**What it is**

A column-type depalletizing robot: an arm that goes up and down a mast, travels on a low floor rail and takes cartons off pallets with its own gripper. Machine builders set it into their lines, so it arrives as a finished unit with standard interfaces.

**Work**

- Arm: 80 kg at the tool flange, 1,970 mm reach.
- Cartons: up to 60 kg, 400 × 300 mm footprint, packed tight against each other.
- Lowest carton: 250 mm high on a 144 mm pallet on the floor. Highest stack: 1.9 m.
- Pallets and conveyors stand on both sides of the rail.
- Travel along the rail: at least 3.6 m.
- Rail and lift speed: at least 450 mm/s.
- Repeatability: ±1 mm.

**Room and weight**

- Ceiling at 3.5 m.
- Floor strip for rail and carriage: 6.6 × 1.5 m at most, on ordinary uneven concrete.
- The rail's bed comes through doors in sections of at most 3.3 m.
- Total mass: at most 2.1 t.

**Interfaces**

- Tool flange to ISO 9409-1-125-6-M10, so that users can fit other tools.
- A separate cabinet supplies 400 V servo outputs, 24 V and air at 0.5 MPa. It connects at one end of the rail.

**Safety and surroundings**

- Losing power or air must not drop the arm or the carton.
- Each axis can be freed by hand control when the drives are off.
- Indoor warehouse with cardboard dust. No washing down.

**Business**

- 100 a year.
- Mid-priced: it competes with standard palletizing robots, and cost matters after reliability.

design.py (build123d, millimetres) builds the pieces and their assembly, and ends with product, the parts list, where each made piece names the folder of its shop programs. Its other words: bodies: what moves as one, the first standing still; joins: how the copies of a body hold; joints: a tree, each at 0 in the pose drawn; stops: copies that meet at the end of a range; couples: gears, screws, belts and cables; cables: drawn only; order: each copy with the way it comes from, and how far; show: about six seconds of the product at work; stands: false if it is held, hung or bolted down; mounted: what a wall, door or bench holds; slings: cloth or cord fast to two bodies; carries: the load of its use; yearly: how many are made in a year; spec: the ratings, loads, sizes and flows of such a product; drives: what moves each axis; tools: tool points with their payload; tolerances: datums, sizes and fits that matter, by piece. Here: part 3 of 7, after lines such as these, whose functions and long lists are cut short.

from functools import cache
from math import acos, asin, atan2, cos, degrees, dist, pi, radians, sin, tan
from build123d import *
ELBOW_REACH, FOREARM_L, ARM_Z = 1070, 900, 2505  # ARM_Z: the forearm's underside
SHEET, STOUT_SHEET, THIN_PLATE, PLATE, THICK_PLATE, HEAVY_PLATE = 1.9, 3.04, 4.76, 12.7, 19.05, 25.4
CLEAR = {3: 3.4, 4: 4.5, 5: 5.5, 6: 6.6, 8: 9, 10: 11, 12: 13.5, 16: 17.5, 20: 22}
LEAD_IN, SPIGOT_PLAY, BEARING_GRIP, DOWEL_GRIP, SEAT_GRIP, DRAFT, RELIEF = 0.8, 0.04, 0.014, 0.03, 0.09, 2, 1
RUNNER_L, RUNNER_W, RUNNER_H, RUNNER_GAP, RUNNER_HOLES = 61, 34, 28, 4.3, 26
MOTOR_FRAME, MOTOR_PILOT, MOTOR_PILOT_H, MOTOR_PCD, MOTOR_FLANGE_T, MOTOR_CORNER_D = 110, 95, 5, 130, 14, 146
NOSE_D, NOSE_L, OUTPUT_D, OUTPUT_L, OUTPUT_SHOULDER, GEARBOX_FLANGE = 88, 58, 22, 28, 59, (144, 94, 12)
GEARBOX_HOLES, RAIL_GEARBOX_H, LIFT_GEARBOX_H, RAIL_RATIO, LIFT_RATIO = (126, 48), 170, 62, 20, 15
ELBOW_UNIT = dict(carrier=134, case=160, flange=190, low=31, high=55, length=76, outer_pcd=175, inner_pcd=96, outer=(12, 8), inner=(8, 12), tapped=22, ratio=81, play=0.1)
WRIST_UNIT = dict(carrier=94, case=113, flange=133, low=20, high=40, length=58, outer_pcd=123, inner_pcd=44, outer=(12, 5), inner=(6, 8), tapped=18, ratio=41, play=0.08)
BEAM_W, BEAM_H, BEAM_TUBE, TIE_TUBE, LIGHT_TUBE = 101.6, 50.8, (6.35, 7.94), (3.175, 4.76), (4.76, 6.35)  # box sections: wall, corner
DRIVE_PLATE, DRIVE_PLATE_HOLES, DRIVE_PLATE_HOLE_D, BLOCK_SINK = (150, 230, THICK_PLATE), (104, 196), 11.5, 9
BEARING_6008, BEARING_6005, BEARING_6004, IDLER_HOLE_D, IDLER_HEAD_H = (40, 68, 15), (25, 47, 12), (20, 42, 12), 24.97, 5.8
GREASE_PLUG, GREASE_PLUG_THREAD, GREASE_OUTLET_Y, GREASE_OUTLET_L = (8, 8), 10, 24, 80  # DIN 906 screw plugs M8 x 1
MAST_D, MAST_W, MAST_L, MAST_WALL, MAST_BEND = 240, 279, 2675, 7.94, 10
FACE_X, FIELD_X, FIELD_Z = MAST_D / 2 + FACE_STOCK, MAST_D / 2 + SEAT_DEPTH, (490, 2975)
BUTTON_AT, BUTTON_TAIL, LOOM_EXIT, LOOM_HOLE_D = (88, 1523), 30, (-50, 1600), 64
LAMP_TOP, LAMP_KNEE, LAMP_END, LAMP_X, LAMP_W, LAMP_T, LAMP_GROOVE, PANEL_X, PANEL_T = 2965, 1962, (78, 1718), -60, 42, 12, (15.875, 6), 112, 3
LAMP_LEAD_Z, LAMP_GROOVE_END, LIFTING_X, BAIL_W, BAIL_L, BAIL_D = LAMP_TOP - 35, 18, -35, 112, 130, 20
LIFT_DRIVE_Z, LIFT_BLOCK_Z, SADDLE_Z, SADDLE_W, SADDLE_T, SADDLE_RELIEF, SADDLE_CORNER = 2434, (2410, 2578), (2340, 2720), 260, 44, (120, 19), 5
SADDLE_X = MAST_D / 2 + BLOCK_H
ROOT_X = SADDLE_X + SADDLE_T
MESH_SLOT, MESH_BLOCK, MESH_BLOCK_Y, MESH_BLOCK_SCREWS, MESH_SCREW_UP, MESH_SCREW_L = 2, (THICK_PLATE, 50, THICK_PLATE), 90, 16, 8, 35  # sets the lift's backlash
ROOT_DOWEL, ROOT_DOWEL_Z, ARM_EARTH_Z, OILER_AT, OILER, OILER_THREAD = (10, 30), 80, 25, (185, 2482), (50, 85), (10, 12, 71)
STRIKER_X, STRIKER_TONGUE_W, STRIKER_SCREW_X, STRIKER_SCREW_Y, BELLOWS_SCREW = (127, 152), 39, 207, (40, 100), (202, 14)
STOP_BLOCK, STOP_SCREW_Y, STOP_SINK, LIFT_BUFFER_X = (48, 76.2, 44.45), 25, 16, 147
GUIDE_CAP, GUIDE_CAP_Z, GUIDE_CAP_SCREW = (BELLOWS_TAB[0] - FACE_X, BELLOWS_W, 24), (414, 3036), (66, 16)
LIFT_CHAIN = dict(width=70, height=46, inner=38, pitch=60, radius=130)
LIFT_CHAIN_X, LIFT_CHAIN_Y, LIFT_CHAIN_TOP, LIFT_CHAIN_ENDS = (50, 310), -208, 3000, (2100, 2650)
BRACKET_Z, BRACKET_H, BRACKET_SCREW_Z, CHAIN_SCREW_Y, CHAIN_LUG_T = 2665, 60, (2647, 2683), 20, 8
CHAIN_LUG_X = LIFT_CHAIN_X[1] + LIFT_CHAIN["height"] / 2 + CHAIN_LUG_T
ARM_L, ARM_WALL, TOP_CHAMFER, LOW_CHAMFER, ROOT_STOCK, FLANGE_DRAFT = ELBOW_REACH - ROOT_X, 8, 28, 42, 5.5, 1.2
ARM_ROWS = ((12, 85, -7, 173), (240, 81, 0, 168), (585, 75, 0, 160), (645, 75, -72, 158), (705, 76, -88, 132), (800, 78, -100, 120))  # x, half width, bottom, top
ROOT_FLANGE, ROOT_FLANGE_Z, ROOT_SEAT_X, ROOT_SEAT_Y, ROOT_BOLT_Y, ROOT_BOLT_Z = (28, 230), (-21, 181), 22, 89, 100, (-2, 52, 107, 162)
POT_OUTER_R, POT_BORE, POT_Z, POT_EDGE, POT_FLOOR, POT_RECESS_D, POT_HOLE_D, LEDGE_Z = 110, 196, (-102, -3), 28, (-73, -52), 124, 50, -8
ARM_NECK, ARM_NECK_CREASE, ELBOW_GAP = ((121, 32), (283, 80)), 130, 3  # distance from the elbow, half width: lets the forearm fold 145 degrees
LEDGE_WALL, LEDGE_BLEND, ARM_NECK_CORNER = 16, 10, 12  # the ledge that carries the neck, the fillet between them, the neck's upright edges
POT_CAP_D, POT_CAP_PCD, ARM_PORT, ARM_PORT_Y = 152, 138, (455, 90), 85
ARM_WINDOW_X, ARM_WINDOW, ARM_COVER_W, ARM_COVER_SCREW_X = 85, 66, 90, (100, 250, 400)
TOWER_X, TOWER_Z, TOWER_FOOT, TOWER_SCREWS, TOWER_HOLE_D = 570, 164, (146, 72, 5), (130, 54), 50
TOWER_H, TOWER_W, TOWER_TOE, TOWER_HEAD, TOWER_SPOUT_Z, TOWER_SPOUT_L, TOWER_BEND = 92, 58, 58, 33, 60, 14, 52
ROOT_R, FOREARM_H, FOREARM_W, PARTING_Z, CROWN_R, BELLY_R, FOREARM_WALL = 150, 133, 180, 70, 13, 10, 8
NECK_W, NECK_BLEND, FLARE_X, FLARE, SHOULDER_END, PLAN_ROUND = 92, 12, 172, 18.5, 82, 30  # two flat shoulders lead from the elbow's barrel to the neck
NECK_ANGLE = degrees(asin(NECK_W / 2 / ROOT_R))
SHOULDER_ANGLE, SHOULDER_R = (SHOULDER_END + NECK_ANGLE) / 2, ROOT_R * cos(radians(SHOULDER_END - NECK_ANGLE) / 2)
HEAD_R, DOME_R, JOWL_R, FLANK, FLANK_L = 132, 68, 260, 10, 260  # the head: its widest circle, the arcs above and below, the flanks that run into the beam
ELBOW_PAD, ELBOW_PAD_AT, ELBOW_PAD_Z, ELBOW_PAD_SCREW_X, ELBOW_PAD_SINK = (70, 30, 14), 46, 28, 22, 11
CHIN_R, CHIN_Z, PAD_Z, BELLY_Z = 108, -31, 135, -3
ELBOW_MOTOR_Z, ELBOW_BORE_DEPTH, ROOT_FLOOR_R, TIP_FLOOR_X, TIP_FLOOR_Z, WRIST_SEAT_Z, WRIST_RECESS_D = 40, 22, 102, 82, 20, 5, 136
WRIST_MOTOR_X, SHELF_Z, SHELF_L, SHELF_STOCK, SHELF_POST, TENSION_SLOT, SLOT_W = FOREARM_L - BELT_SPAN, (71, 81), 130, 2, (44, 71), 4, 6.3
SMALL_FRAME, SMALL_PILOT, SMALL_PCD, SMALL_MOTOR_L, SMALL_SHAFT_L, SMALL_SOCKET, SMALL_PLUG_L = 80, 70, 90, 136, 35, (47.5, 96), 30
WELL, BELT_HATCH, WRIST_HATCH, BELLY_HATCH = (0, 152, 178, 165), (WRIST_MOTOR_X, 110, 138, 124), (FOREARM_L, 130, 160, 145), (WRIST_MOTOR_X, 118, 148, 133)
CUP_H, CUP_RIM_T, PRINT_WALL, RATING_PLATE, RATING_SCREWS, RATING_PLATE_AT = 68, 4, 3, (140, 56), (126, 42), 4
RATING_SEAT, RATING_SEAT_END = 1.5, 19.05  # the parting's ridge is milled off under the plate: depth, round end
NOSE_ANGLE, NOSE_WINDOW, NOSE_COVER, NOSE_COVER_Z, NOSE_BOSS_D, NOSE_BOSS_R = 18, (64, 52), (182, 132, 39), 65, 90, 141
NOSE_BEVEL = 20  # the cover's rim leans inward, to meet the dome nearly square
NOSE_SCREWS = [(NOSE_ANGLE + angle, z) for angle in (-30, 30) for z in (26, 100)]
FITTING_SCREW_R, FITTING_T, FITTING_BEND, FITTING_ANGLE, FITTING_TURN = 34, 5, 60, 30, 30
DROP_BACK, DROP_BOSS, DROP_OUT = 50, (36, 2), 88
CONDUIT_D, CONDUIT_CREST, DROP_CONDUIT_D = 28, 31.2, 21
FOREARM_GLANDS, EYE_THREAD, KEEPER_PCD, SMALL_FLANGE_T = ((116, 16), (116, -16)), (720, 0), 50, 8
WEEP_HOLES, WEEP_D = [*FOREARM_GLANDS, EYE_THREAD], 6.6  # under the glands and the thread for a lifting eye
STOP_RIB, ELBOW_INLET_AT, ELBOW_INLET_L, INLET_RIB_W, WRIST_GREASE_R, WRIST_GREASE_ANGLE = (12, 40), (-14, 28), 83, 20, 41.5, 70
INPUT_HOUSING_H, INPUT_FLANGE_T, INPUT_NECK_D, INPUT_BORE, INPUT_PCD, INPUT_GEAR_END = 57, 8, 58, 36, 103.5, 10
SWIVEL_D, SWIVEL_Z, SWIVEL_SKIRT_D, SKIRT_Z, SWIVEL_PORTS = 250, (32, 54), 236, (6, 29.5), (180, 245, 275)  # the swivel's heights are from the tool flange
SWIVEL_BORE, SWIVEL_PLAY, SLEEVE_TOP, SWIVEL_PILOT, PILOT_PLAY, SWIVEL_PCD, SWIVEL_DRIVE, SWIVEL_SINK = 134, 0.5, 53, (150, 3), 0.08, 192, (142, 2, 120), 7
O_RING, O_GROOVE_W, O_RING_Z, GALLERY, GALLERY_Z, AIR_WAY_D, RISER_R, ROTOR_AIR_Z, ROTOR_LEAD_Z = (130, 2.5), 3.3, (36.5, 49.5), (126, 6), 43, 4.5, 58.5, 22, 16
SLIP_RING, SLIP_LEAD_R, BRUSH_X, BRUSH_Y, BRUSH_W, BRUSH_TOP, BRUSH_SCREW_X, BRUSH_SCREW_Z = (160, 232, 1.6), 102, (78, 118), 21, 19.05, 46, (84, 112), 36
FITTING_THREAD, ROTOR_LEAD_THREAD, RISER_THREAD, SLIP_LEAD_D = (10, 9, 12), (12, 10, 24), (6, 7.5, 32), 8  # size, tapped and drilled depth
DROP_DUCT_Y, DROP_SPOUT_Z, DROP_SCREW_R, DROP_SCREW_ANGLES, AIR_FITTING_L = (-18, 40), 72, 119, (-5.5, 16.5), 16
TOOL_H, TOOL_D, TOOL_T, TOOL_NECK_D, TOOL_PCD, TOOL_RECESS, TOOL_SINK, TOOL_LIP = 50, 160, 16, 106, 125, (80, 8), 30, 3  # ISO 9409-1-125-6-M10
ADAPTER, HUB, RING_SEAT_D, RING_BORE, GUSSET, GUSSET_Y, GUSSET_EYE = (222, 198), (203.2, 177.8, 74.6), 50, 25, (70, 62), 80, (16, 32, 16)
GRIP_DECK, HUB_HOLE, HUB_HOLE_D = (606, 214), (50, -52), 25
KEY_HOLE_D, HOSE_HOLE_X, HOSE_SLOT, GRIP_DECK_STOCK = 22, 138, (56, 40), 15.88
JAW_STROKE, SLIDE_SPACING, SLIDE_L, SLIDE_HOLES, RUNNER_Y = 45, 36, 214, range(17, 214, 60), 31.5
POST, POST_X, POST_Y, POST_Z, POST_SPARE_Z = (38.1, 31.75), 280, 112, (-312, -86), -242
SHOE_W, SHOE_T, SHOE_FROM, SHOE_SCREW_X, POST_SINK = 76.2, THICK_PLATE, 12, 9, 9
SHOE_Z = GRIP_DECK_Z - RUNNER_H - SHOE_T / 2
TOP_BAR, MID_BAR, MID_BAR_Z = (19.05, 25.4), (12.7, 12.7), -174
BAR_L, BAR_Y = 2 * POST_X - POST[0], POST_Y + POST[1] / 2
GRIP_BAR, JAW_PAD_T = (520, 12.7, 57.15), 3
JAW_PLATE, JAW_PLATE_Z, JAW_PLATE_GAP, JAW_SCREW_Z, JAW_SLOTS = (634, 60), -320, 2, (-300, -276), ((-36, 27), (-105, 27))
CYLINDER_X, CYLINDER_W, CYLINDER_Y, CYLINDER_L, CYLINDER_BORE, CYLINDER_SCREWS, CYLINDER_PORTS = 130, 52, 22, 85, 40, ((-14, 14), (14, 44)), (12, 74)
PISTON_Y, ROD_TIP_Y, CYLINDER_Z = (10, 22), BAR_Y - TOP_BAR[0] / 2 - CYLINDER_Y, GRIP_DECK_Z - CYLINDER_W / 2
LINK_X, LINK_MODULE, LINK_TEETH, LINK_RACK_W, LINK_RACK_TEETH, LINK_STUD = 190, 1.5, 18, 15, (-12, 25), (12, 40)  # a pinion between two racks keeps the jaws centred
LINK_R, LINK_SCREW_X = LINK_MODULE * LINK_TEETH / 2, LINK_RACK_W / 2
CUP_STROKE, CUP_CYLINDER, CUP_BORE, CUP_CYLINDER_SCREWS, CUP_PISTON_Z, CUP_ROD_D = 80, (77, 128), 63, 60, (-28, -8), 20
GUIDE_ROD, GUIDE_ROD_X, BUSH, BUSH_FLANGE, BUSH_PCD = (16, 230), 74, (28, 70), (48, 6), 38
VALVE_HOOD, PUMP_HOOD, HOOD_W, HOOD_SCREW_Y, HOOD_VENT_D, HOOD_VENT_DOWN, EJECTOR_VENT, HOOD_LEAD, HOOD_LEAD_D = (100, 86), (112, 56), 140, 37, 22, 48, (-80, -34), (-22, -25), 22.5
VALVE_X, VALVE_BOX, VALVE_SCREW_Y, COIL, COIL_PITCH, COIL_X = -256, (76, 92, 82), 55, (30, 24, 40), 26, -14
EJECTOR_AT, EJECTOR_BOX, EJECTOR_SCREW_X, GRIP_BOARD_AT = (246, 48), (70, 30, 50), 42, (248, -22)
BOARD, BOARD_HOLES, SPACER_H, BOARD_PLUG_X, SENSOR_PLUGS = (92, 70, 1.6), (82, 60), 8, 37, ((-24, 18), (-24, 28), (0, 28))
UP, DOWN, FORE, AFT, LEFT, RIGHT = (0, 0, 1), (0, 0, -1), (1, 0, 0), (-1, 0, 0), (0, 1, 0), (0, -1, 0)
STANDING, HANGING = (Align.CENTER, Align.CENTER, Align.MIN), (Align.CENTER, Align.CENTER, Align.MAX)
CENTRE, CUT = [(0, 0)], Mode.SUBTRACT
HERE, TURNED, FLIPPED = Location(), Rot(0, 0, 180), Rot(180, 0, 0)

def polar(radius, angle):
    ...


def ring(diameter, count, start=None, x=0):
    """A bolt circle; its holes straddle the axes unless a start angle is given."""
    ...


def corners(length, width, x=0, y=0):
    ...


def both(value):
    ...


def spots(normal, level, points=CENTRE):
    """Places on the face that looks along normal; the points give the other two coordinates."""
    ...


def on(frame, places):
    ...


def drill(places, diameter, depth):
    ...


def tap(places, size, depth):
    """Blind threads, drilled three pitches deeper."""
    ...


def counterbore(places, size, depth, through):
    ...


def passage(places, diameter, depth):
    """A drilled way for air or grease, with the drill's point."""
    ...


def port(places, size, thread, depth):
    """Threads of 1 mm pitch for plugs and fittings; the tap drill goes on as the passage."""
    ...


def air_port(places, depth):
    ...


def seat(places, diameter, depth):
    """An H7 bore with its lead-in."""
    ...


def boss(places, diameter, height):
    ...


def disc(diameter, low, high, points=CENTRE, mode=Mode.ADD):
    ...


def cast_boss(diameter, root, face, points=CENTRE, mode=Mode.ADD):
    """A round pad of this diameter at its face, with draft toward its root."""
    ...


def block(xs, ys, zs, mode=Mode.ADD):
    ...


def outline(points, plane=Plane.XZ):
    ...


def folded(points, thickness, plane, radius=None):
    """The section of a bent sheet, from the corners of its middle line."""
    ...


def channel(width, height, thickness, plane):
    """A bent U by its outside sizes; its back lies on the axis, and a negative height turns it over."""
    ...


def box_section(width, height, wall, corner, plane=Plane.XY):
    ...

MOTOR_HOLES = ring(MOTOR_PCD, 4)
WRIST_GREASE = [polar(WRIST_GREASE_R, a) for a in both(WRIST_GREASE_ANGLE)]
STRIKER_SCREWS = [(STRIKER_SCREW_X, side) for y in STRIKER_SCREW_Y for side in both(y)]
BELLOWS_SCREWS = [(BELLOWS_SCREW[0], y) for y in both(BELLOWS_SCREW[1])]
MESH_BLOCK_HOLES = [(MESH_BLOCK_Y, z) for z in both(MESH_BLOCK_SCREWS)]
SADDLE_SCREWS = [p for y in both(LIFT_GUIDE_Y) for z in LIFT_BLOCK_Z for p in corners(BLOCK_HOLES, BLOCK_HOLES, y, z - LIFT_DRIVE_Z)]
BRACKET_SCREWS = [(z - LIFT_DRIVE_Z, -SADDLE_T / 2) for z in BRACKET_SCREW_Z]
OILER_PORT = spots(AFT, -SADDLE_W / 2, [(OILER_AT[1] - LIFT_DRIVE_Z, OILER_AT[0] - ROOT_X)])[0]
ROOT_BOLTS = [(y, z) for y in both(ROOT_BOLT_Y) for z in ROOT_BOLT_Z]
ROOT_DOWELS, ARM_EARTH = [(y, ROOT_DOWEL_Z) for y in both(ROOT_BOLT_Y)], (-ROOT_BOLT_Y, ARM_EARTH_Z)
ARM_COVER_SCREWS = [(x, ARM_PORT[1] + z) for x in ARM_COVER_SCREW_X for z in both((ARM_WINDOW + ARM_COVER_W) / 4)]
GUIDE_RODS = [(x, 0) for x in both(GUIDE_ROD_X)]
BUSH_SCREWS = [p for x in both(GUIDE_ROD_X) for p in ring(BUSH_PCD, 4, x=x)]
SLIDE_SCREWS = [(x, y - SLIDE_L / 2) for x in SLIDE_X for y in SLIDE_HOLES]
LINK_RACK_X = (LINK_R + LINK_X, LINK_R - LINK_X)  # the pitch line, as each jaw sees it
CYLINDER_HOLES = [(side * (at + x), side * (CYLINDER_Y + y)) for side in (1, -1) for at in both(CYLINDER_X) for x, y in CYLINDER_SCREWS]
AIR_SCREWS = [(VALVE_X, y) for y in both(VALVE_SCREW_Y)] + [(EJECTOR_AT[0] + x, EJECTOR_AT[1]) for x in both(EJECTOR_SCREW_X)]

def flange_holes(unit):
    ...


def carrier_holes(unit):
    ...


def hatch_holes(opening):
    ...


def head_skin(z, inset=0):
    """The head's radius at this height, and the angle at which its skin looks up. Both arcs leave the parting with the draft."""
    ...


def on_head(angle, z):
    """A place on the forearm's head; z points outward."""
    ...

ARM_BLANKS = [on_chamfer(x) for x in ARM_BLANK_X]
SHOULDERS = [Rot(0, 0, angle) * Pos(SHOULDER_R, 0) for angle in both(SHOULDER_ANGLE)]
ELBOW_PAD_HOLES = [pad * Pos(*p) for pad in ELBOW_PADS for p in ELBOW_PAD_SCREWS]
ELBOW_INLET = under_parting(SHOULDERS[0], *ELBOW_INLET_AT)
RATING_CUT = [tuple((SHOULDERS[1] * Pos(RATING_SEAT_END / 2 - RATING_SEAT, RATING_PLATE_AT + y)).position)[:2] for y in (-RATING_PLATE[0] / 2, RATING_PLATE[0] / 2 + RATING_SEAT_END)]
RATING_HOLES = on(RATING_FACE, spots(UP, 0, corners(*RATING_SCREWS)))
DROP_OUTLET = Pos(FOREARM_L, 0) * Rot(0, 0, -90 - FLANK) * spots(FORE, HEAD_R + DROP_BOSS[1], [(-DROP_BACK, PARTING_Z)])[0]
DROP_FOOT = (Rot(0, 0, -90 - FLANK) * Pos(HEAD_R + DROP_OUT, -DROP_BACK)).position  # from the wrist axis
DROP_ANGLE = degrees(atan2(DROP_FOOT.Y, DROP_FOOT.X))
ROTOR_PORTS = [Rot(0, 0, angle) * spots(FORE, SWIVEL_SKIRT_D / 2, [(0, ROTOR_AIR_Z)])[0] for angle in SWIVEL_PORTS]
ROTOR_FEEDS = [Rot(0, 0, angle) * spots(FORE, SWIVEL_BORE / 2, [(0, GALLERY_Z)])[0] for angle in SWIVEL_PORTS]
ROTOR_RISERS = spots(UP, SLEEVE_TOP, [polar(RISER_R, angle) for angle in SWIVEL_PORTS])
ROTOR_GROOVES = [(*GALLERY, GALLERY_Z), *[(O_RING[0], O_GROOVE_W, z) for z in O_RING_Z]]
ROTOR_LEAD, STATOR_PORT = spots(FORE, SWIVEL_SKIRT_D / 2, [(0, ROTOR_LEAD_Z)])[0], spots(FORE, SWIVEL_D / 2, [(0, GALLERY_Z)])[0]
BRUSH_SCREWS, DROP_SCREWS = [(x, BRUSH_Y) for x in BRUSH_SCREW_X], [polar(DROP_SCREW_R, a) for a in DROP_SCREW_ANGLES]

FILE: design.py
LAMP_SLANT = atan2(LAMP_END[0] - LAMP_X, LAMP_KNEE - LAMP_END[1])


def lamp_line(ahead, short=0):
    """The light strip's bent line, shifted ahead and shortened at both ends: (down from its top, forward from its middle)."""
    knee, end = LAMP_TOP - LAMP_KNEE, LAMP_TOP - LAMP_END[1] - short
    return [(short, ahead), (knee - ahead * tan(LAMP_SLANT / 2), ahead), (end, (end - knee) * tan(LAMP_SLANT) + ahead / cos(LAMP_SLANT))]


def make_light_diffuser():
    with BuildPart() as diffuser:
        extrude(outline(lamp_line(-LAMP_W / 2) + lamp_line(LAMP_W / 2)[::-1], Plane.XY), LAMP_T, dir=DOWN)
        groove = [Vector(p) for p in lamp_line(0, LAMP_GROOVE_END)]
        with BuildSketch():
            for a, b in zip(groove, groove[1:]):
                SlotCenterPoint((a + b) / 2, b, LAMP_GROOVE[0])
        extrude(amount=-LAMP_GROOVE[1], mode=CUT)
    return diffuser.part


def make_dark_panel():
    edge = lamp_line(LAMP_W / 2 + 0.5)
    with BuildPart() as panel:
        extrude(outline([*edge, (edge[-1][0], PANEL_X - LAMP_X), (0, PANEL_X - LAMP_X)], Plane.XY), PANEL_T, dir=DOWN)
    return panel.part


def make_guide_cap():
    """Holds the fixed end of a bellows."""
    half = STOUT_SHEET / 2
    with BuildPart() as cap:
        extrude(folded([(half, GUIDE_CAP[2]), (half, half), (GUIDE_CAP[0], half)], STOUT_SHEET, Plane.XZ), GUIDE_CAP[1] / 2, both=True)
        drill(spots(FORE, STOUT_SHEET, [(y, GUIDE_CAP_SCREW[1]) for y in both(GUIDE_CAP_SCREW[0])]), CLEAR[4], STOUT_SHEET)
        drill(spots(UP, STOUT_SHEET, [(x - FACE_X, y) for x, y in BELLOWS_SCREWS]), 4, STOUT_SHEET)
    return cap.part


def make_stop_block():
    with BuildPart() as stop:
        Box(*STOP_BLOCK, align=(Align.MIN, Align.CENTER, Align.MAX))
        counterbore(spots(FORE, STOP_BLOCK[0], [(y, -STOP_BLOCK[2] / 2) for y in both(STOP_SCREW_Y)]), 10, STOP_SINK, STOP_BLOCK[0])
        tap(spots(UP, 0, [(LIFT_BUFFER_X - MAST_D / 2, 0)]), 10, 16)
    return stop.part


# ================================================================ lift carriage and inner arm
def make_lift_carriage():
    """Origin on the pinion's axis, in the front face; y is up. The gearbox slides in its seat toward the rack."""
    ys = [z - LIFT_DRIVE_Z for z in SADDLE_Z]
    with BuildPart() as saddle:
        block(both(SADDLE_W / 2), ys, (-SADDLE_T, 0))
        fillet(saddle.edges().filter_by(Axis.Z), SADDLE_CORNER)
        block(both(SADDLE_RELIEF[0] / 2), ys, (-SADDLE_T, SADDLE_RELIEF[1] - SADDLE_T), CUT)
        with BuildSketch():
            SlotCenterToCenter(MESH_SLOT, NOSE_D)
        extrude(amount=-SADDLE_T, mode=CUT)
        counterbore(spots(UP, 0, SADDLE_SCREWS), 8, BLOCK_SINK, SADDLE_T)
        tap(spots(UP, 0, corners(*GEARBOX_HOLES)), 8, 16)
        tap(spots(UP, 0, [(y, ARM_Z + z - LIFT_DRIVE_Z) for y, z in ROOT_BOLTS]), 12, 27)
        drill(spots(UP, 0, [(y, ARM_Z + z - LIFT_DRIVE_Z) for y, z in ROOT_DOWELS]), ROOT_DOWEL[0] - DOWEL_GRIP, SADDLE_T)
        tap(spots(UP, 0, MESH_BLOCK_HOLES) + spots(AFT, -SADDLE_W / 2, BRACKET_SCREWS), 6, 13)
        for way, end in zip((RIGHT, LEFT), ys):
            tap(spots(way, end, [(y, x - ROOT_X) for x, y in STRIKER_SCREWS]), 8, 20)
        port([OILER_PORT], *OILER_THREAD)
    return saddle.part


def make_striker():  # its tongue meets the buffer between rack and guide, and it holds the moving end of a bellows
    (tip, root), wide, narrow = STRIKER_X, SADDLE_W / 2, STRIKER_TONGUE_W / 2
    side = [(tip, narrow), (root, narrow), (root, wide), (ROOT_X, wide)]
    with BuildPart() as striker:
        with BuildSketch() as plan:
            Polygon(*side[::-1], *[(x, -y) for x, y in side], align=None)
            fillet(plan.vertices(), 4)
        extrude(amount=PLATE)
        drill(spots(UP, PLATE, STRIKER_SCREWS), CLEAR[8], PLATE)
        drill(spots(UP, PLATE, BELLOWS_SCREWS), 4, PLATE)
    return striker.part


def make_mesh_block():  # its screw pushes the gearbox toward the rack
    with BuildPart() as jack:
        Box(*MESH_BLOCK, align=STANDING)
        drill(spots(UP, MESH_BLOCK[2], [(0, y) for y in both(MESH_BLOCK_SCREWS)]), CLEAR[6], MESH_BLOCK[2])
        drill(spots(FORE, MESH_BLOCK[0] / 2, [(0, MESH_SCREW_UP)]), 6, MESH_BLOCK[0])
    return jack.part


def make_chain_bracket():
    reach, out = CHAIN_LUG_X - SADDLE_X, LIFT_CHAIN_Y + SADDLE_W / 2
    half = STOUT_SHEET / 2
    with BuildPart() as bracket:
        extrude(folded([(4, -half), (reach + half, -half), (reach + half, out - LIFT_CHAIN["width"] / 2)], STOUT_SHEET, Plane.XY), BRACKET_H / 2, both=True)
        drill(spots(LEFT, 0, [(SADDLE_T / 2, z - BRACKET_Z) for z in BRACKET_SCREW_Z]), CLEAR[6], STOUT_SHEET)
        drill(spots(AFT, reach, [(out + y, 0) for y in both(CHAIN_SCREW_Y)]), CLEAR[5], STOUT_SHEET)
    return bracket.part


def arm_section(x, half, low, high, inset):
    """Eight-sided; top and bottom fall from the parting by the draft."""
    half, low, high = half - inset, low + inset, high - inset
    upper, lower, slope = TOP_CHAMFER - 0.6 * inset, LOW_CHAMFER - 0.6 * inset, tan(radians(DRAFT))
    side = [(half - lower, low + (half - lower) * slope), (half, low + lower), (half, high - upper), (half - upper, high - (half - upper) * slope)]
    return outline([(0, low), *side, (0, high), *[(-y, z) for y, z in side[::-1]]], Plane.YZ.offset(x))

def arm_beam(rows, inset):
    """Above the ledge the beam narrows to a neck, whose hollow end follows the forearm's barrel."""
    ledge, crease, heel = LEDGE_Z - LEDGE_WALL * inset / ARM_WALL, ARM_NECK_CREASE - 0.4 * inset, ARM_L - ARM_NECK[1][0]
    eaves = ledge - POT_OUTER_R * tan(radians(DRAFT))
    gable = lambda half: [(-half, POT_Z[0]), (half, POT_Z[0]), (half, crease), (0, crease + half), (-half, crease)]
    with BuildPart() as neck:
        loft([outline(gable(half - inset), Plane.YZ.offset(ARM_L - back)) for back, half in ARM_NECK], ruled=True)
        disc(2 * (ROOT_R + ELBOW_GAP + inset), POT_Z[0], 2 * crease, [(ARM_L, 0)], CUT)
        fillet(neck.edges().filter_by(Axis.Z).group_by(Axis.X)[-1], ARM_NECK_CORNER - inset)
    with BuildPart() as swing:
        extrude(outline([(0, ledge), (POT_OUTER_R, eaves), (POT_OUTER_R, 2 * crease), (-POT_OUTER_R, 2 * crease), (-POT_OUTER_R, eaves)], Plane.YZ.offset(heel)), ARM_L - heel, dir=FORE)
        add(neck.part, mode=CUT)
        fillet([e for e in swing.edges() if e.center().Z <= ledge and neck.part.distance_to(e @ 0.5) < 0.01], LEDGE_BLEND)
    with BuildPart() as beam:
        loft([arm_section(*r, inset) for r in rows], ruled=True)
        add(swing.part, mode=CUT)
    return beam.part


def side_slot(width, y):
    """The outline of the window in the arm's far side, or of its pad or cover, this far from the middle."""
    with BuildSketch(Plane.XZ.offset(y)) as sketch:
        SlotCenterPoint(((ARM_WINDOW_X + ARM_PORT[0]) / 2, ARM_PORT[1]), ARM_PORT, width)
    return sketch.sketch


@cache
def arm_body():
    with BuildPart() as body:
        add(arm_beam(ARM_ROWS, 0))
        with BuildSketch(Plane.XZ):
            with Locations((-ROOT_STOCK, ROOT_FLANGE_Z[0])):
                Rectangle(ROOT_FLANGE[0] + ROOT_STOCK, ROOT_FLANGE_Z[1] - ROOT_FLANGE_Z[0], align=Align.MIN)
        extrude(amount=ROOT_FLANGE[1] / 2, both=True, taper=FLANGE_DRAFT)
        with BuildSketch(Plane.XZ):
            with Locations((TOWER_X, TOWER_Z + 4)):
                Rectangle(TOWER_FOOT[0] + 4, 21, align=(Align.CENTER, Align.MAX))
        extrude(amount=TOWER_FOOT[1] / 2 + 1, both=True, taper=DRAFT)
        with BuildSketch(Plane.XZ) as pot:
            with Locations((ARM_L, POT_Z[0])):
                Rectangle(POT_OUTER_R, POT_Z[1] - POT_Z[0], align=Align.MIN)
            fillet(pot.vertices().group_by(Axis.Y)[0].sort_by(Axis.X)[-1], POT_EDGE)
        revolve(axis=Axis((ARM_L, 0, 0), UP))
        extrude(side_slot(ARM_COVER_W + 2, 60), ARM_PORT_Y - 60, taper=DRAFT)
    return body.part


@cache
def arm_room():
    """The hollow of the beam, with the window at its side and the port on top."""
    rows = [(-10, *ARM_ROWS[0][1:]), ARM_ROWS[1], *[(x + 5, *rest) for x, *rest in ARM_ROWS[2:5]], (ARM_L - POT_OUTER_R - 2, *ARM_ROWS[4][1:3], ARM_ROWS[5][3])]
    with BuildPart() as room:
        add(arm_beam(rows, ARM_WALL))
        extrude(side_slot(ARM_WINDOW, 40), ARM_PORT_Y - 38)
        disc(TOWER_HOLE_D, TOWER_Z - 40, TOWER_Z + 6, [(TOWER_X, 0)])
    return room.part


def make_inner_arm():
    elbow = [(ARM_L, 0)]
    with BuildPart() as arm:
        add(arm_body())
        add(arm_room(), mode=CUT)
        split(bisect_by=Plane.YZ)
        with Locations((TOWER_X, 0, TOWER_Z)):
            Box(TOWER_FOOT[0] + 10, TOWER_FOOT[1] + 10, 10, align=STANDING, mode=CUT)
        tap(spots(UP, TOWER_Z, corners(*TOWER_SCREWS, TOWER_X)), 4, 7)
        for side in (-1, 1):
            block((ROOT_SEAT_X, ROOT_FLANGE[0]), (side * ROOT_SEAT_Y, side * ROOT_FLANGE[1]), ROOT_FLANGE_Z, CUT)
        drill(spots(AFT, 0, ROOT_BOLTS), CLEAR[12], ROOT_SEAT_X)
        drill(spots(AFT, 0, ROOT_DOWELS), ROOT_DOWEL[0], ROOT_SEAT_X)
        drill(spots(AFT, 0, [ARM_EARTH]), 6, ROOT_SEAT_X)
        drill(spots(RIGHT, -ARM_PORT_Y, ARM_COVER_SCREWS), 4, 16)
        drill([place * Pos(0, 0, 1) for place in ARM_BLANKS], 6, 2 * ARM_WALL)
        disc(POT_BORE, POT_FLOOR[1], 0, elbow, CUT)
        seat(spots(UP, POT_FLOOR[1], elbow), ELBOW_UNIT["carrier"], POT_FLOOR[1] + ELBOW_UNIT["high"])
        disc(POT_RECESS_D, POT_Z[0], POT_FLOOR[0], elbow, CUT)
        disc(POT_HOLE_D, *POT_FLOOR, elbow, CUT)
        with Locations(*elbow):
            drill(spots(DOWN, POT_FLOOR[0], carrier_holes(ELBOW_UNIT)), CLEAR[12], POT_FLOOR[1] - POT_FLOOR[0])
            tap(spots(DOWN, POT_Z[0], ring(POT_CAP_PCD, 4)), 4, 9)
    return arm.part


def make_arm_cover():  # closes the hand hole through which the leads are fed
    with BuildPart() as cover:
        extrude(side_slot(ARM_COVER_W, ARM_PORT_Y), STOUT_SHEET)
        for points, diameter in (([ARM_PORT], LOOM_HOLE_D), (ARM_COVER_SCREWS, CLEAR[4])):
            drill(spots(LEFT, -ARM_PORT_Y, points), diameter, STOUT_SHEET)
    return cover.part


def round_cap(diameter, pcd):
    with BuildPart() as cap:
        disc(diameter, 0, STOUT_SHEET)
        drill(spots(UP, STOUT_SHEET, ring(pcd, 4)), CLEAR[4], STOUT_SHEET)
    return cap.part


def make_elbow_cap():
    return round_cap(POT_CAP_D, POT_CAP_PCD)


def tower_profile(inset):
    with BuildSketch(Plane.XZ) as profile:
        toe, head, knee = TOWER_TOE - 1.2 * inset, TOWER_HEAD - inset, TOWER_H / 2
        Polygon((-toe, 0), (toe, 0), (head, knee), (head, TOWER_H - inset), (-head, TOWER_H - inset), (-head, knee), align=None)
        fillet(profile.vertices().filter_by(lambda v: v.Y > 1), 20 - inset)
    return profile.sketch


def conduit_lip(mouth):
    boss(mouth, CONDUIT_CREST + 2 * PRINT_WALL - 1, 1.6)
    drill([place * FLIPPED for place in mouth], CONDUIT_D + 1, 1.6)


def make_conduit_tower():
    """Holds the conduit's fixed end; the lip in its mouth catches in a corrugation."""
    mouth = TOWER_W / 2 + TOWER_SPOUT_L
    with BuildPart() as tower:
        extrude(tower_profile(0), TOWER_W / 2, both=True)
        fillet([e for e in tower.edges() if abs(e.center().Y) > TOWER_W / 2 - 1 and e.center().Z > 1], 6)
        with BuildSketch():
            RectangleRounded(*TOWER_FOOT[:2], 8)
        extrude(amount=TOWER_FOOT[2])
        extrude(tower_profile(4), TOWER_W / 2 - 4, both=True, mode=CUT)
        for diameter, mode in ((CONDUIT_CREST + 7.5, Mode.ADD), (CONDUIT_CREST + 1.5, CUT)):
            with BuildSketch(Plane.XZ.offset(-mouth)):
                with Locations((0, TOWER_SPOUT_Z)):
                    Circle(diameter / 2)
            revolve(axis=Axis((0, mouth, TOWER_SPOUT_Z - TOWER_BEND), FORE), revolution_arc=90, mode=mode)
        conduit_lip(spots(LEFT, mouth, [(0, TOWER_SPOUT_Z)]))
        drill(spots(UP, TOWER_FOOT[2], corners(*TOWER_SCREWS)), CLEAR[4], TOWER_FOOT[2])
    return tower.part


# ================================================================ forearm and wrist
def forearm_plan(inset):
    """The elbow's barrel, its shoulders, the neck and the beam."""
    knee = FLARE_X + (FOREARM_W - NECK_W) / 2 / tan(radians(FLARE))
    side = [polar(ROOT_R, SHOULDER_END), polar(ROOT_R, NECK_ANGLE), (FLARE_X, NECK_W / 2), (knee, FOREARM_W / 2), (FOREARM_L, FOREARM_W / 2)]
    with BuildSketch() as plan:
        with BuildLine():
            Polyline(*[(x, -y) for x, y in side], *side[::-1])
            CenterArc((0, 0), ROOT_R, SHOULDER_END, 360 - 2 * SHOULDER_END)
        make_face()
        fillet(plan.vertices().filter_by(lambda v: abs(v.Y) > NECK_W / 2 + 1), PLAN_ROUND)
        fillet(plan.vertices().filter_by(lambda v: abs(v.Y) < NECK_W / 2 + 1), NECK_BLEND)
        if inset:
            offset(amount=-inset)
    return plan.face()


def head_section(inset, low, high, angle=0):
    """Half of the head's section between two heights, at this angle about the wrist's axis."""
    levels = [low, *[PARTING_Z] * (high > PARTING_Z), high]
    skin = lambda z: (head_skin(z, inset)[0], z)
    with BuildSketch(Plane.XZ.rotated((0, 0, angle))) as section:
        with BuildLine():
            for a, b in zip(levels, levels[1:]):
                ThreePointArc(skin(a), skin((a + b) / 2), skin(b))
            Polyline(skin(high), (0, high), (0, low), skin(low))
        make_face()
    return section.sketch


def forearm_head(inset):
    """A dome round the wrist, drawn out backward to a drop."""
    heights = inset, FOREARM_H - inset
    with BuildPart() as head:
        extrude(head_section(inset, *heights, 90 + FLANK), FLANK_L, dir=polar(1, 180 + FLANK))
        split(bisect_by=Plane.ZX)
        mirror(about=Plane.ZX)
        revolve(head_section(inset, *heights, -90 - FLANK), Axis.Z, 180 + 2 * FLANK)
    return Pos(FOREARM_L, 0) * head.part


def forearm_hull(inset):
    plan = Pos(0, 0, PARTING_Z) * forearm_plan(inset)
    with BuildPart() as hull:
        extrude(plan, FOREARM_H, taper=DRAFT)
        extrude(mirror(plan, Plane.XY.offset(PARTING_Z), mode=Mode.PRIVATE), FOREARM_H, taper=DRAFT)
        block(both(2 * FOREARM_L), both(2 * ROOT_R), (inset, FOREARM_H - inset), Mode.INTERSECT)
        fillet(hull.edges().group_by(Axis.Z)[-1], CROWN_R - inset)
        fillet(hull.edges().group_by(Axis.Z)[0], BELLY_R - inset / 2)
        add(forearm_head(inset))
    return hull.part


@cache
def forearm_body():
    with BuildPart() as body:
        add(forearm_hull(0))
        revolve(Pos(FOREARM_L, 0) * head_section(0, CHIN_Z, 0, -90 - FLANK), Axis((FOREARM_L, 0, 0), UP))
        for x, _, pad, _ in (WELL, BELT_HATCH, WRIST_HATCH):
            cast_boss(pad, FOREARM_H - 12, PAD_Z, [(x, 0)])
        cast_boss(BELLY_HATCH[2], 6, BELLY_Z, [(WRIST_MOTOR_X, 0)])
        boss([DROP_OUTLET * FLIPPED], DROP_BOSS[0], FOREARM_WALL)
    return body.part


@cache
def forearm_room():
    """The hollow, with its five openings; it leaves the floors of both reducers, the wrist motor's shelf and a rib where the elbow pads strike."""
    with BuildPart() as room:
        add(forearm_hull(FOREARM_WALL))
        disc(2 * ROOT_FLOOR_R, 0, ELBOW_MOTOR_Z + 1, mode=CUT)
        with Locations(SHOULDERS[0] * Pos(0, ELBOW_INLET_AT[0])):
            Box(SHOULDER_R, INLET_RIB_W, ELBOW_MOTOR_Z + 1, align=(Align.MAX, Align.CENTER, Align.MIN), mode=CUT)
        block((FOREARM_L - TIP_FLOOR_X, 2 * FOREARM_L), both(HEAD_R), (0, TIP_FLOOR_Z), CUT)
        block([FLARE_X + ELBOW_PAD_AT + x for x in both(STOP_RIB[0] / 2)], both(HEAD_R), (0, STOP_RIB[1]), CUT)
        block([WRIST_MOTOR_X + x for x in both(SHELF_L / 2)], both(HEAD_R), (SHELF_Z[0] - SHELF_STOCK, SHELF_Z[1] + SHELF_STOCK), CUT)
        for side in (-1, 1):  # posts that stiffen the shelf, and feed it in the mould
            block([WRIST_MOTOR_X + x for x in both(SHELF_POST[0] / 2)], (side * SHELF_POST[1], side * HEAD_R), (0, SHELF_Z[0]), CUT)
        for x, bore, pad, _ in (WELL, BELT_HATCH, WRIST_HATCH):
            disc(bore, FOREARM_H - 20, PAD_Z + 5, [(x, 0)])
        disc(BELLY_HATCH[1], BELLY_Z - 5, 20, [(WRIST_MOTOR_X, 0)])
        with BuildSketch(Plane.YZ.rotated((0, 0, NOSE_ANGLE)).shift_origin((0, 0, PARTING_Z))) as window:
            RectangleRounded(*NOSE_WINDOW, 10)
        extrude(Pos(FOREARM_L, 0, 0) * window.sketch, HEAD_R + 5)
    return room.part


def make_forearm():
    wrist, motor = [(FOREARM_L, 0)], [(WRIST_MOTOR_X, 0)]
    with BuildPart() as arm:
        add(forearm_body())
        add(forearm_room(), mode=CUT)
        # elbow
        seat(spots(DOWN, 0), ELBOW_UNIT["case"], ELBOW_BORE_DEPTH)
        tap(spots(DOWN, 0, flange_holes(ELBOW_UNIT)), 8, 19)
        disc(MOTOR_CORNER_D + 2, ELBOW_MOTOR_Z, PAD_Z, mode=CUT)
        seat(spots(UP, ELBOW_MOTOR_Z), MOTOR_PILOT, ELBOW_MOTOR_Z)
        drill(spots(UP, ELBOW_MOTOR_Z, MOTOR_HOLES), 8, ELBOW_MOTOR_Z)
        port([ELBOW_INLET], GREASE_PLUG[0], GREASE_PLUG_THREAD, ELBOW_INLET_L)
        # wrist motor, on slots that tension the belt
        disc(BELLY_HATCH[1] - 4, 0, SHELF_Z[0], motor, CUT)
        disc(BELT_HATCH[1] - 4, SHELF_Z[1], PAD_Z, motor, CUT)
        with BuildSketch(Plane.XY.offset(SHELF_Z[0])):
            with Locations(*motor):
                Circle((SMALL_PILOT + TENSION_SLOT) / 2)
            with Locations(*ring(SMALL_PCD, 4, x=WRIST_MOTOR_X)):
                SlotCenterToCenter(TENSION_SLOT, SLOT_W)
        extrude(amount=SHELF_Z[1] - SHELF_Z[0], mode=CUT)
        # wrist
        disc(WRIST_RECESS_D, CHIN_Z, WRIST_SEAT_Z, wrist, CUT)
        seat(spots(DOWN, CHIN_Z, wrist), SWIVEL_PILOT[0], SWIVEL_PILOT[1] + 1)
        seat(spots(DOWN, WRIST_SEAT_Z, wrist), WRIST_UNIT["case"], TIP_FLOOR_Z)
        with Locations(*wrist):
            drill(spots(DOWN, WRIST_SEAT_Z, flange_holes(WRIST_UNIT)), 5, TIP_FLOOR_Z)
            tap(spots(DOWN, CHIN_Z, ring(SWIVEL_PCD, 4, DROP_ANGLE + 45)), 6, 17)
        # covers and conduit
        drill(spots(UP, PAD_Z, [p for opening in (WELL, BELT_HATCH, WRIST_HATCH) for p in hatch_holes(opening)]), 4, 14)
        drill(spots(DOWN, BELLY_Z, hatch_holes(BELLY_HATCH)), 4, 14)
        drill([on_head(*p) for p in NOSE_SCREWS], 4, 12)
        with BuildSketch():
            SlotCenterPoint((Vector(RATING_CUT[0]) + RATING_CUT[1]) / 2, RATING_CUT[1], RATING_SEAT_END)
        extrude(amount=FOREARM_H, mode=CUT)
        drill(RATING_HOLES, 3, 12)
        drill(ELBOW_PAD_HOLES, 5, 12)
        drill([DROP_OUTLET], 25, 12)  # M25 x 1.5
        drill(spots(UP, FOREARM_H, FOREARM_GLANDS), 16, 12)  # M16 x 1.5
        drill(spots(UP, FOREARM_H, [EYE_THREAD]), 8, FOREARM_WALL)
        drill(spots(DOWN, 0, WEEP_HOLES), WEEP_D, FOREARM_WALL)
    return arm.part


def make_motor_collar():
    """One of two halves that close the well round the elbow motor."""
    with BuildPart() as collar:
        with BuildSketch():
            Circle(WELL[2] / 2 + 1)
            add(motor_section(1), mode=CUT)
            split(bisect_by=Plane.YZ.offset(0.25))
        extrude(amount=STOUT_SHEET)
        drill(spots(UP, STOUT_SHEET, [p for p in hatch_holes(WELL) if p[0] > 0]), CLEAR[4], STOUT_SHEET)
    return collar.part


def make_belt_cap():
    return round_cap(*BELT_HATCH[2:])


def make_wrist_cap():
    return round_cap(*WRIST_HATCH[2:])


def make_rating_plate():
    with BuildPart() as plate:
        with BuildSketch():
            RectangleRounded(*RATING_PLATE, 5)
        extrude(amount=SHEET)
        drill(spots(UP, SHEET, corners(*RATING_SCREWS)), CLEAR[3], SHEET)
    return plate.part


def make_motor_cup():
    _, bore, rim, pcd = BELLY_HATCH
    with BuildPart() as cup:
        disc(bore + 2, 0, CUP_H)
        fillet(cup.edges().group_by(Axis.Z)[-1], 14)
        offset(amount=-PRINT_WALL, openings=cup.faces().sort_by(Axis.Z)[0])
        with BuildSketch():
            Circle(rim / 2)
            Circle(bore / 2, mode=CUT)
        extrude(amount=CUP_RIM_T)
        drill(spots(UP, CUP_RIM_T, ring(pcd, 4)), CLEAR[4], CUP_RIM_T)
    return cup.part


NOSE_FACE = Rot(0, 0, NOSE_ANGLE) * Pos(NOSE_BOSS_R, 0, PARTING_Z) * Rot(0, 90, 0) * Rot(0, 0, FITTING_TURN)  # from the wrist axis
FITTING_MOUTH = Pos(FITTING_BEND, 0, FITTING_T) * Rot(0, FITTING_ANGLE, 0) * Pos(-FITTING_BEND, 0, 0)
FITTING_HOLES = [(0, y) for y in both(FITTING_SCREW_R)]


def make_nose_cover():
    """A domed shell that lies on the head, over the window through which the leads are fed."""
    heights = 0, FOREARM_H - 1
    with BuildPart() as cover:
        with BuildSketch(Plane.YZ.rotated((0, 0, NOSE_ANGLE)).offset(NOSE_BOSS_R)):
            with Locations((0, NOSE_COVER_Z)):
                RectangleRounded(*NOSE_COVER)
        extrude(amount=-NOSE_BOSS_R / 2, taper=NOSE_BEVEL)
        revolve(head_section(-PRINT_WALL - 0.05, *heights, 180), Axis.Z, mode=Mode.INTERSECT)
        boss([NOSE_FACE * FLIPPED], NOSE_BOSS_D, NOSE_BOSS_D / 2)
        revolve(head_section(-0.05, *heights, 180), Axis.Z, mode=CUT)
        drill([NOSE_FACE], CONDUIT_D + 2, 24)
        drill(on(NOSE_FACE, spots(UP, 0, FITTING_HOLES)), 3, 11)
        drill([Pos(-FOREARM_L, 0, 0) * on_head(*p) * Pos(0, 0, 5) for p in NOSE_SCREWS], CLEAR[4], 8)
    return cover.part


def make_conduit_elbow():
    with BuildPart() as elbow:
        disc(NOSE_BOSS_D, 0, FITTING_T)
        fillet(elbow.edges().group_by(Axis.Z)[-1], 2)
        disc(CONDUIT_CREST + 0.6, 0, FITTING_T, mode=CUT)
        with BuildSketch(Plane.XY.offset(FITTING_T)):
            Circle(CONDUIT_CREST / 2 + PRINT_WALL)
            Circle(CONDUIT_CREST / 2 + 0.3, mode=CUT)
        revolve(axis=Axis((FITTING_BEND, 0, FITTING_T), LEFT), revolution_arc=FITTING_ANGLE)
        conduit_lip([FITTING_MOUTH])
        drill(spots(UP, FITTING_T, FITTING_HOLES), CLEAR[4], FITTING_T)
    return elbow.part


INPUT_OUTSIDE = [(WRIST_UNIT["carrier"] / 2 - 0.5, -2.5), (WRIST_UNIT["carrier"] / 2, -2), (WRIST_UNIT["carrier"] / 2, 0), (WRIST_UNIT["case"] / 2 - 0.3, 0),
                 (WRIST_UNIT["case"] / 2 - 0.3, INPUT_FLANGE_T), (INPUT_NECK_D / 2, INPUT_FLANGE_T), (INPUT_NECK_D / 2, INPUT_HOUSING_H)]


def make_input_housing():  # takes the belt's pull off the wrist reducer
    with BuildPart() as housing:
        revolve(outline([(INPUT_BORE / 2, INPUT_OUTSIDE[0][1]), *INPUT_OUTSIDE, (INPUT_BORE / 2, INPUT_HOUSING_H)]), Axis.Z)
        seat(spots(UP, INPUT_HOUSING_H), BEARING_6004[1] - BEARING_GRIP, 2 * BEARING_6004[2])
        drill(spots(UP, INPUT_FLANGE_T, ring(INPUT_PCD, 4)), CLEAR[4], INPUT_FLANGE_T)
        drill(spots(UP, INPUT_FLANGE_T, WRIST_GREASE), GREASE_PLUG[0], 2 * INPUT_FLANGE_T)  # grease inlet and outlet
        tap(spots(UP, INPUT_HOUSING_H, ring(KEEPER_PCD, 3)), 3, 8)
    return housing.part


def make_bearing_keeper():
    with BuildPart() as keeper:
        disc(INPUT_NECK_D + 2, 0, SHEET)
        drill(spots(UP, SHEET), INPUT_BORE, SHEET)
        drill(spots(UP, SHEET, ring(KEEPER_PCD, 3)), CLEAR[3], SHEET)
    return keeper.part


def make_swivel_stator():
    """Hangs under the forearm's tip, with x toward the conduit; it feeds the rotor's air gallery and carries the slip ring's brushes."""
    low, high = SWIVEL_Z
    with BuildPart() as stator:
        disc(SWIVEL_D, low, high)
        disc(SWIVEL_PILOT[0] - PILOT_PLAY, high, high + SWIVEL_PILOT[1])
        chamfer(stator.edges().group_by(Axis.Z)[0] + stator.edges().group_by(Axis.Z)[-1], LEAD_IN)
        seat(spots(DOWN, low), SWIVEL_BORE, high)
        with BuildSketch(Plane.XY.offset(low)):
            SlotCenterPoint((SWIVEL_D / 2, BRUSH_Y), (BRUSH_X[0], BRUSH_Y), BRUSH_W)
        extrude(amount=BRUSH_TOP - low, mode=CUT)
        drill(spots(UP, high, BRUSH_SCREWS), 3, high)
        tap(spots(UP, high, DROP_SCREWS), 3, 9)
        counterbore(spots(DOWN, low, ring(SWIVEL_PCD, 4)), 6, SWIVEL_SINK, high)
        air_port([STATOR_PORT], (SWIVEL_D - SWIVEL_BORE) / 2 + 1)
    return stator.part


def make_swivel_rotor():
    """Turns with the tool flange. From the gallery between its two O-rings, drilled ways lead to the ports in its skirt."""
    with BuildPart() as rotor:
        disc(SWIVEL_SKIRT_D, *SKIRT_Z)
        disc(SWIVEL_BORE - SWIVEL_PLAY, TOOL_T, SLEEVE_TOP)
        chamfer(rotor.edges().group_by(Axis.Z)[0] + rotor.edges().group_by(Axis.Z)[-1], LEAD_IN)
        for diameter, width, z in ROTOR_GROOVES:
            with BuildSketch(Plane.XY.offset(z)):
                Circle(SWIVEL_BORE / 2)
                Circle(diameter / 2, mode=CUT)
            extrude(amount=width / 2, both=True, mode=CUT)
        disc(TOOL_D + 1, 0, TOOL_T, mode=CUT)
        disc(TOOL_NECK_D + PILOT_PLAY, 0, SLEEVE_TOP, mode=CUT)
        air_port(ROTOR_PORTS, SWIVEL_SKIRT_D / 2 - RISER_R)
        passage(ROTOR_FEEDS, AIR_WAY_D, SWIVEL_BORE / 2 - RISER_R)
        port(ROTOR_RISERS, *RISER_THREAD)
        port([ROTOR_LEAD], *ROTOR_LEAD_THREAD)
        passage(spots(UP, SKIRT_Z[1], [(SLIP_LEAD_R, 0)]), SLIP_LEAD_D, SKIRT_Z[1] - ROTOR_LEAD_Z)
        drill(spots(DOWN, TOOL_T, ring(*SWIVEL_DRIVE)), 5, SKIRT_Z[1] - TOOL_T)
    return rotor.part


def make_drop_duct():  # leads the conduit's hose and lead into the swivel
    (low, high), foot = SWIVEL_Z, [(DROP_FOOT.length, 0)]
    with BuildPart() as duct:
        for inset, mode in ((0, Mode.ADD), (PRINT_WALL, CUT)):
            radius = DROP_CONDUIT_D / 2 + 0.2 + PRINT_WALL - inset
            plan = [(CHIN_R + 3 - inset, DROP_DUCT_Y[0] + inset), (foot[0][0], -radius), (foot[0][0], radius), (SWIVEL_D / 2 + 20, DROP_DUCT_Y[1] - inset), (CHIN_R + 3 - inset, DROP_DUCT_Y[1] - inset)]
            extrude(outline(plan, Plane.XY.offset(low + inset)), high - low + PRINT_WALL - 2 * inset, dir=UP, mode=mode)
            disc(2 * radius, low + inset, DROP_SPOUT_Z, foot, mode)
        disc(SWIVEL_D + 0.4, low, high, mode=CUT)
        drill(spots(UP, high + PRINT_WALL, DROP_SCREWS), CLEAR[3], PRINT_WALL)
    return duct.part


def make_tool_flange():
    """ISO 9409-1-125-6-M10 on z = 0."""
    with BuildPart() as flange:
        disc(TOOL_D, 0, TOOL_T)
        disc(TOOL_NECK_D, TOOL_T, TOOL_H + TOOL_LIP)
        chamfer(flange.edges().group_by(Axis.Z)[0] + flange.edges().group_by(Axis.Z)[-1], LEAD_IN)
        seat(spots(UP, TOOL_H + TOOL_LIP), WRIST_UNIT["carrier"], TOOL_LIP)
        seat(spots(DOWN, 0), *TOOL_RECESS)
        counterbore(spots(DOWN, 0, carrier_holes(WRIST_UNIT)), 8, TOOL_SINK, TOOL_H)
        counterbore(spots(DOWN, 0, ring(*SWIVEL_DRIVE)), 5, SWIVEL_SINK, TOOL_T)
        drill(spots(DOWN, 0, ring(TOOL_PCD, 6) + [(TOOL_PCD / 2, 0)]), 10, TOOL_T)
    return flange.part


# ================================================================ gripper
def make_adapter_plate():
    with BuildPart() as plate:
        with BuildSketch():
            RectangleRounded(*ADAPTER, 14)
        extrude(amount=-PLATE)
        seat(spots(UP, 0), RING_SEAT_D, PLATE)
        drill(spots(UP, 0, ring(TOOL_PCD, 6)), CLEAR[10], PLATE)
        drill(spots(UP, 0, [(TOOL_PCD / 2, 0)]), 10 - DOWEL_GRIP, PLATE)
    return plate.part


RING_OUTSIDE = [(RING_SEAT_D / 2 - 0.5, -12), ((RING_SEAT_D + SEAT_GRIP) / 2, -10.5), ((RING_SEAT_D + SEAT_GRIP) / 2, 0), ((TOOL_RECESS[0] - SPIGOT_PLAY) / 2, 0),
                ((TOOL_RECESS[0] - SPIGOT_PLAY) / 2, 6.2), (TOOL_RECESS[0] / 2 - LEAD_IN, 7)]


def make_centring_ring():
    with BuildPart() as centring:
        revolve(outline([(RING_BORE / 2, RING_OUTSIDE[0][1]), *RING_OUTSIDE, (RING_BORE / 2, RING_OUTSIDE[-1][1])]), Axis.Z)
    return centring.part


def make_gripper_hub():
    with BuildPart() as hub:
        extrude(box_section(*HUB[:2], *LIGHT_TUBE), HUB[2])
        for way in (FORE, AFT):
            drill(spots(way, way[0] * HUB[0] / 2, [(HUB_HOLE[0], HUB_HOLE[1] + HUB[2] + PLATE)]), HUB_HOLE_D, LIGHT_TUBE[0])
    return hub.part


def make_hub_gusset():
    with BuildPart() as gusset:
        extrude(outline([(7, 0), (GUSSET[0], 0), (GUSSET[0], 7), (7, GUSSET[1]), (0, GUSSET[1]), (0, 7)], Plane.XY), THIN_PLATE / 2, both=True)
        drill(spots(UP, THIN_PLATE / 2, [GUSSET_EYE[:2]]), GUSSET_EYE[2], THIN_PLATE)
    return gusset.part


def make_gripper_deck():
    """Its underside, which carries the four guides, is faced and drilled after welding."""
    with BuildPart() as deck:
        with BuildSketch():
            RectangleRounded(*GRIP_DECK, 8)
            with Locations(*ring(TOOL_PCD, 6)):
                Circle(KEY_HOLE_D / 2, mode=CUT)
            with Locations(*GUIDE_RODS):
                Circle(GUIDE_ROD[0] / 2 + 1, mode=CUT)
            with Locations(*[(x, 0) for x in both(HOSE_HOLE_X)]):
                RectangleRounded(*HOSE_SLOT, 6, mode=CUT)
        extrude(amount=PLATE)
        drill(spots(UP, PLATE, corners(CUP_CYLINDER_SCREWS, CUP_CYLINDER_SCREWS)), 6, PLATE)
        drill(spots(UP, PLATE, CYLINDER_HOLES), CLEAR[5], PLATE)
        drill(spots(UP, PLATE, [(LINK_X, 0)]), 10, PLATE)
        drill(spots(UP, PLATE, SLIDE_SCREWS + AIR_SCREWS + BUSH_SCREWS), 4, PLATE)
        tap(spots(UP, PLATE, corners(*BOARD_HOLES, *GRIP_BOARD_AT)), 3, 7.5)
        for normal in (FORE, AFT):
            tap(spots(normal, normal[0] * GRIP_DECK[0] / 2, [(y, PLATE / 2) for y in both(HOOD_SCREW_Y)]), 6, 13)
    return deck.part


def hood(length, height):
    """Its roof lies on z = 0; the end wall on x = 0 reaches down over the deck's edge."""
    half = SHEET / 2
    extrude(folded([(half, -height - PLATE - 3), (half, -half), (-length, -half)], SHEET, Plane.XZ), HOOD_W / 2 - 2 * SHEET - RELIEF, both=True)
    extrude(channel(HOOD_W, -height, SHEET, Plane.YZ.offset(-length)), length - SHEET - RELIEF, dir=FORE)
    drill(spots(FORE, SHEET, [(y, -height - PLATE / 2) for y in both(HOOD_SCREW_Y)]), CLEAR[6], SHEET)

def make_valve_hood():
    with BuildPart() as cover:
        hood(*VALVE_HOOD)
        drill(spots(FORE, SHEET, [(0, -HOOD_VENT_DOWN)]), HOOD_VENT_D, SHEET)  # exhaust
        with BuildSketch():
            with Locations((-VALVE_X - COIL_X - GRIP_DECK[0] / 2, 0)):
                RectangleRounded(COIL[0] + 6, 3 * COIL_PITCH + 4, 3)
        extrude(amount=-SHEET, mode=CUT)
    return cover.part


def make_ejector_hood():
    with BuildPart() as cover:
        hood(*PUMP_HOOD)
        drill(spots(RIGHT, -HOOD_W / 2, [EJECTOR_VENT]), HOOD_VENT_D, SHEET)  # exhaust
        drill(spots(FORE, SHEET, [HOOD_LEAD]), HOOD_LEAD_D, SHEET)
    return cover.part


def make_jaw_post():
    """The bars are screwed to it from its side; the lowest hole is a second place for the middle bar."""
    with BuildPart() as post:
        block(both(POST[0] / 2), (0, POST[1]), (POST_Z[0], POST_Z[1] - POST[1] / 2))
        boss(spots(FORE, -POST[0] / 2, [(POST[1] / 2, POST_Z[1] - POST[1] / 2)]), POST[1], POST[0])
        counterbore(spots(LEFT, POST[1], [(x, SHOE_Z) for x in both(SHOE_SCREW_X)]), 8, POST_SINK, POST[1])
        tap(spots(LEFT, POST[1], [(0, z) for z in JAW_SCREW_Z]), 6, 15)
        drill(spots(FORE, POST[0] / 2, [(POST[1] / 2, z) for z in (CYLINDER_Z, MID_BAR_Z, POST_SPARE_Z)]), CLEAR[6], POST[0])
    return post.part


def jaw_bar(section):
    Box(BAR_L, *section)
    tap(spots(FORE, BAR_L / 2) + spots(AFT, -BAR_L / 2), 6, 15)


def make_top_bar():
    with BuildPart() as bar:
        jaw_bar(TOP_BAR)
        counterbore(spots(LEFT, TOP_BAR[0] / 2, [(x, 0) for x in both(CYLINDER_X)]), 8, BLOCK_SINK, TOP_BAR[0])
        counterbore(spots(LEFT, TOP_BAR[0] / 2, [(x + LINK_SCREW_X, 0) for x in LINK_RACK_X]), 6, BLOCK_SINK, TOP_BAR[0])
    return bar.part


def make_middle_bar():
    with BuildPart() as bar:
        jaw_bar(MID_BAR)
    return bar.part


def make_grip_bar(thickness=GRIP_BAR[1]):  # stiffens the jaw plate and carries its rubber pad
    with BuildPart() as bar:
        block(both(GRIP_BAR[0] / 2), (-thickness, 0), (0, GRIP_BAR[2]))
    return bar.part


def make_jaw_shoe():
    with BuildPart() as shoe:
        block((POST[0] / 2 - SHOE_W, POST[0] / 2), (SHOE_FROM, POST_Y), both(SHOE_T / 2))
        drill(spots(UP, SHOE_T / 2, [p for x in (0, -SLIDE_SPACING) for p in corners(RUNNER_HOLES, RUNNER_HOLES, x, RUNNER_Y)]), CLEAR[4], SHOE_T)
        tap(spots(LEFT, POST_Y, [(x, 0) for x in both(SHOE_SCREW_X)]), 8, 20)
    return shoe.part
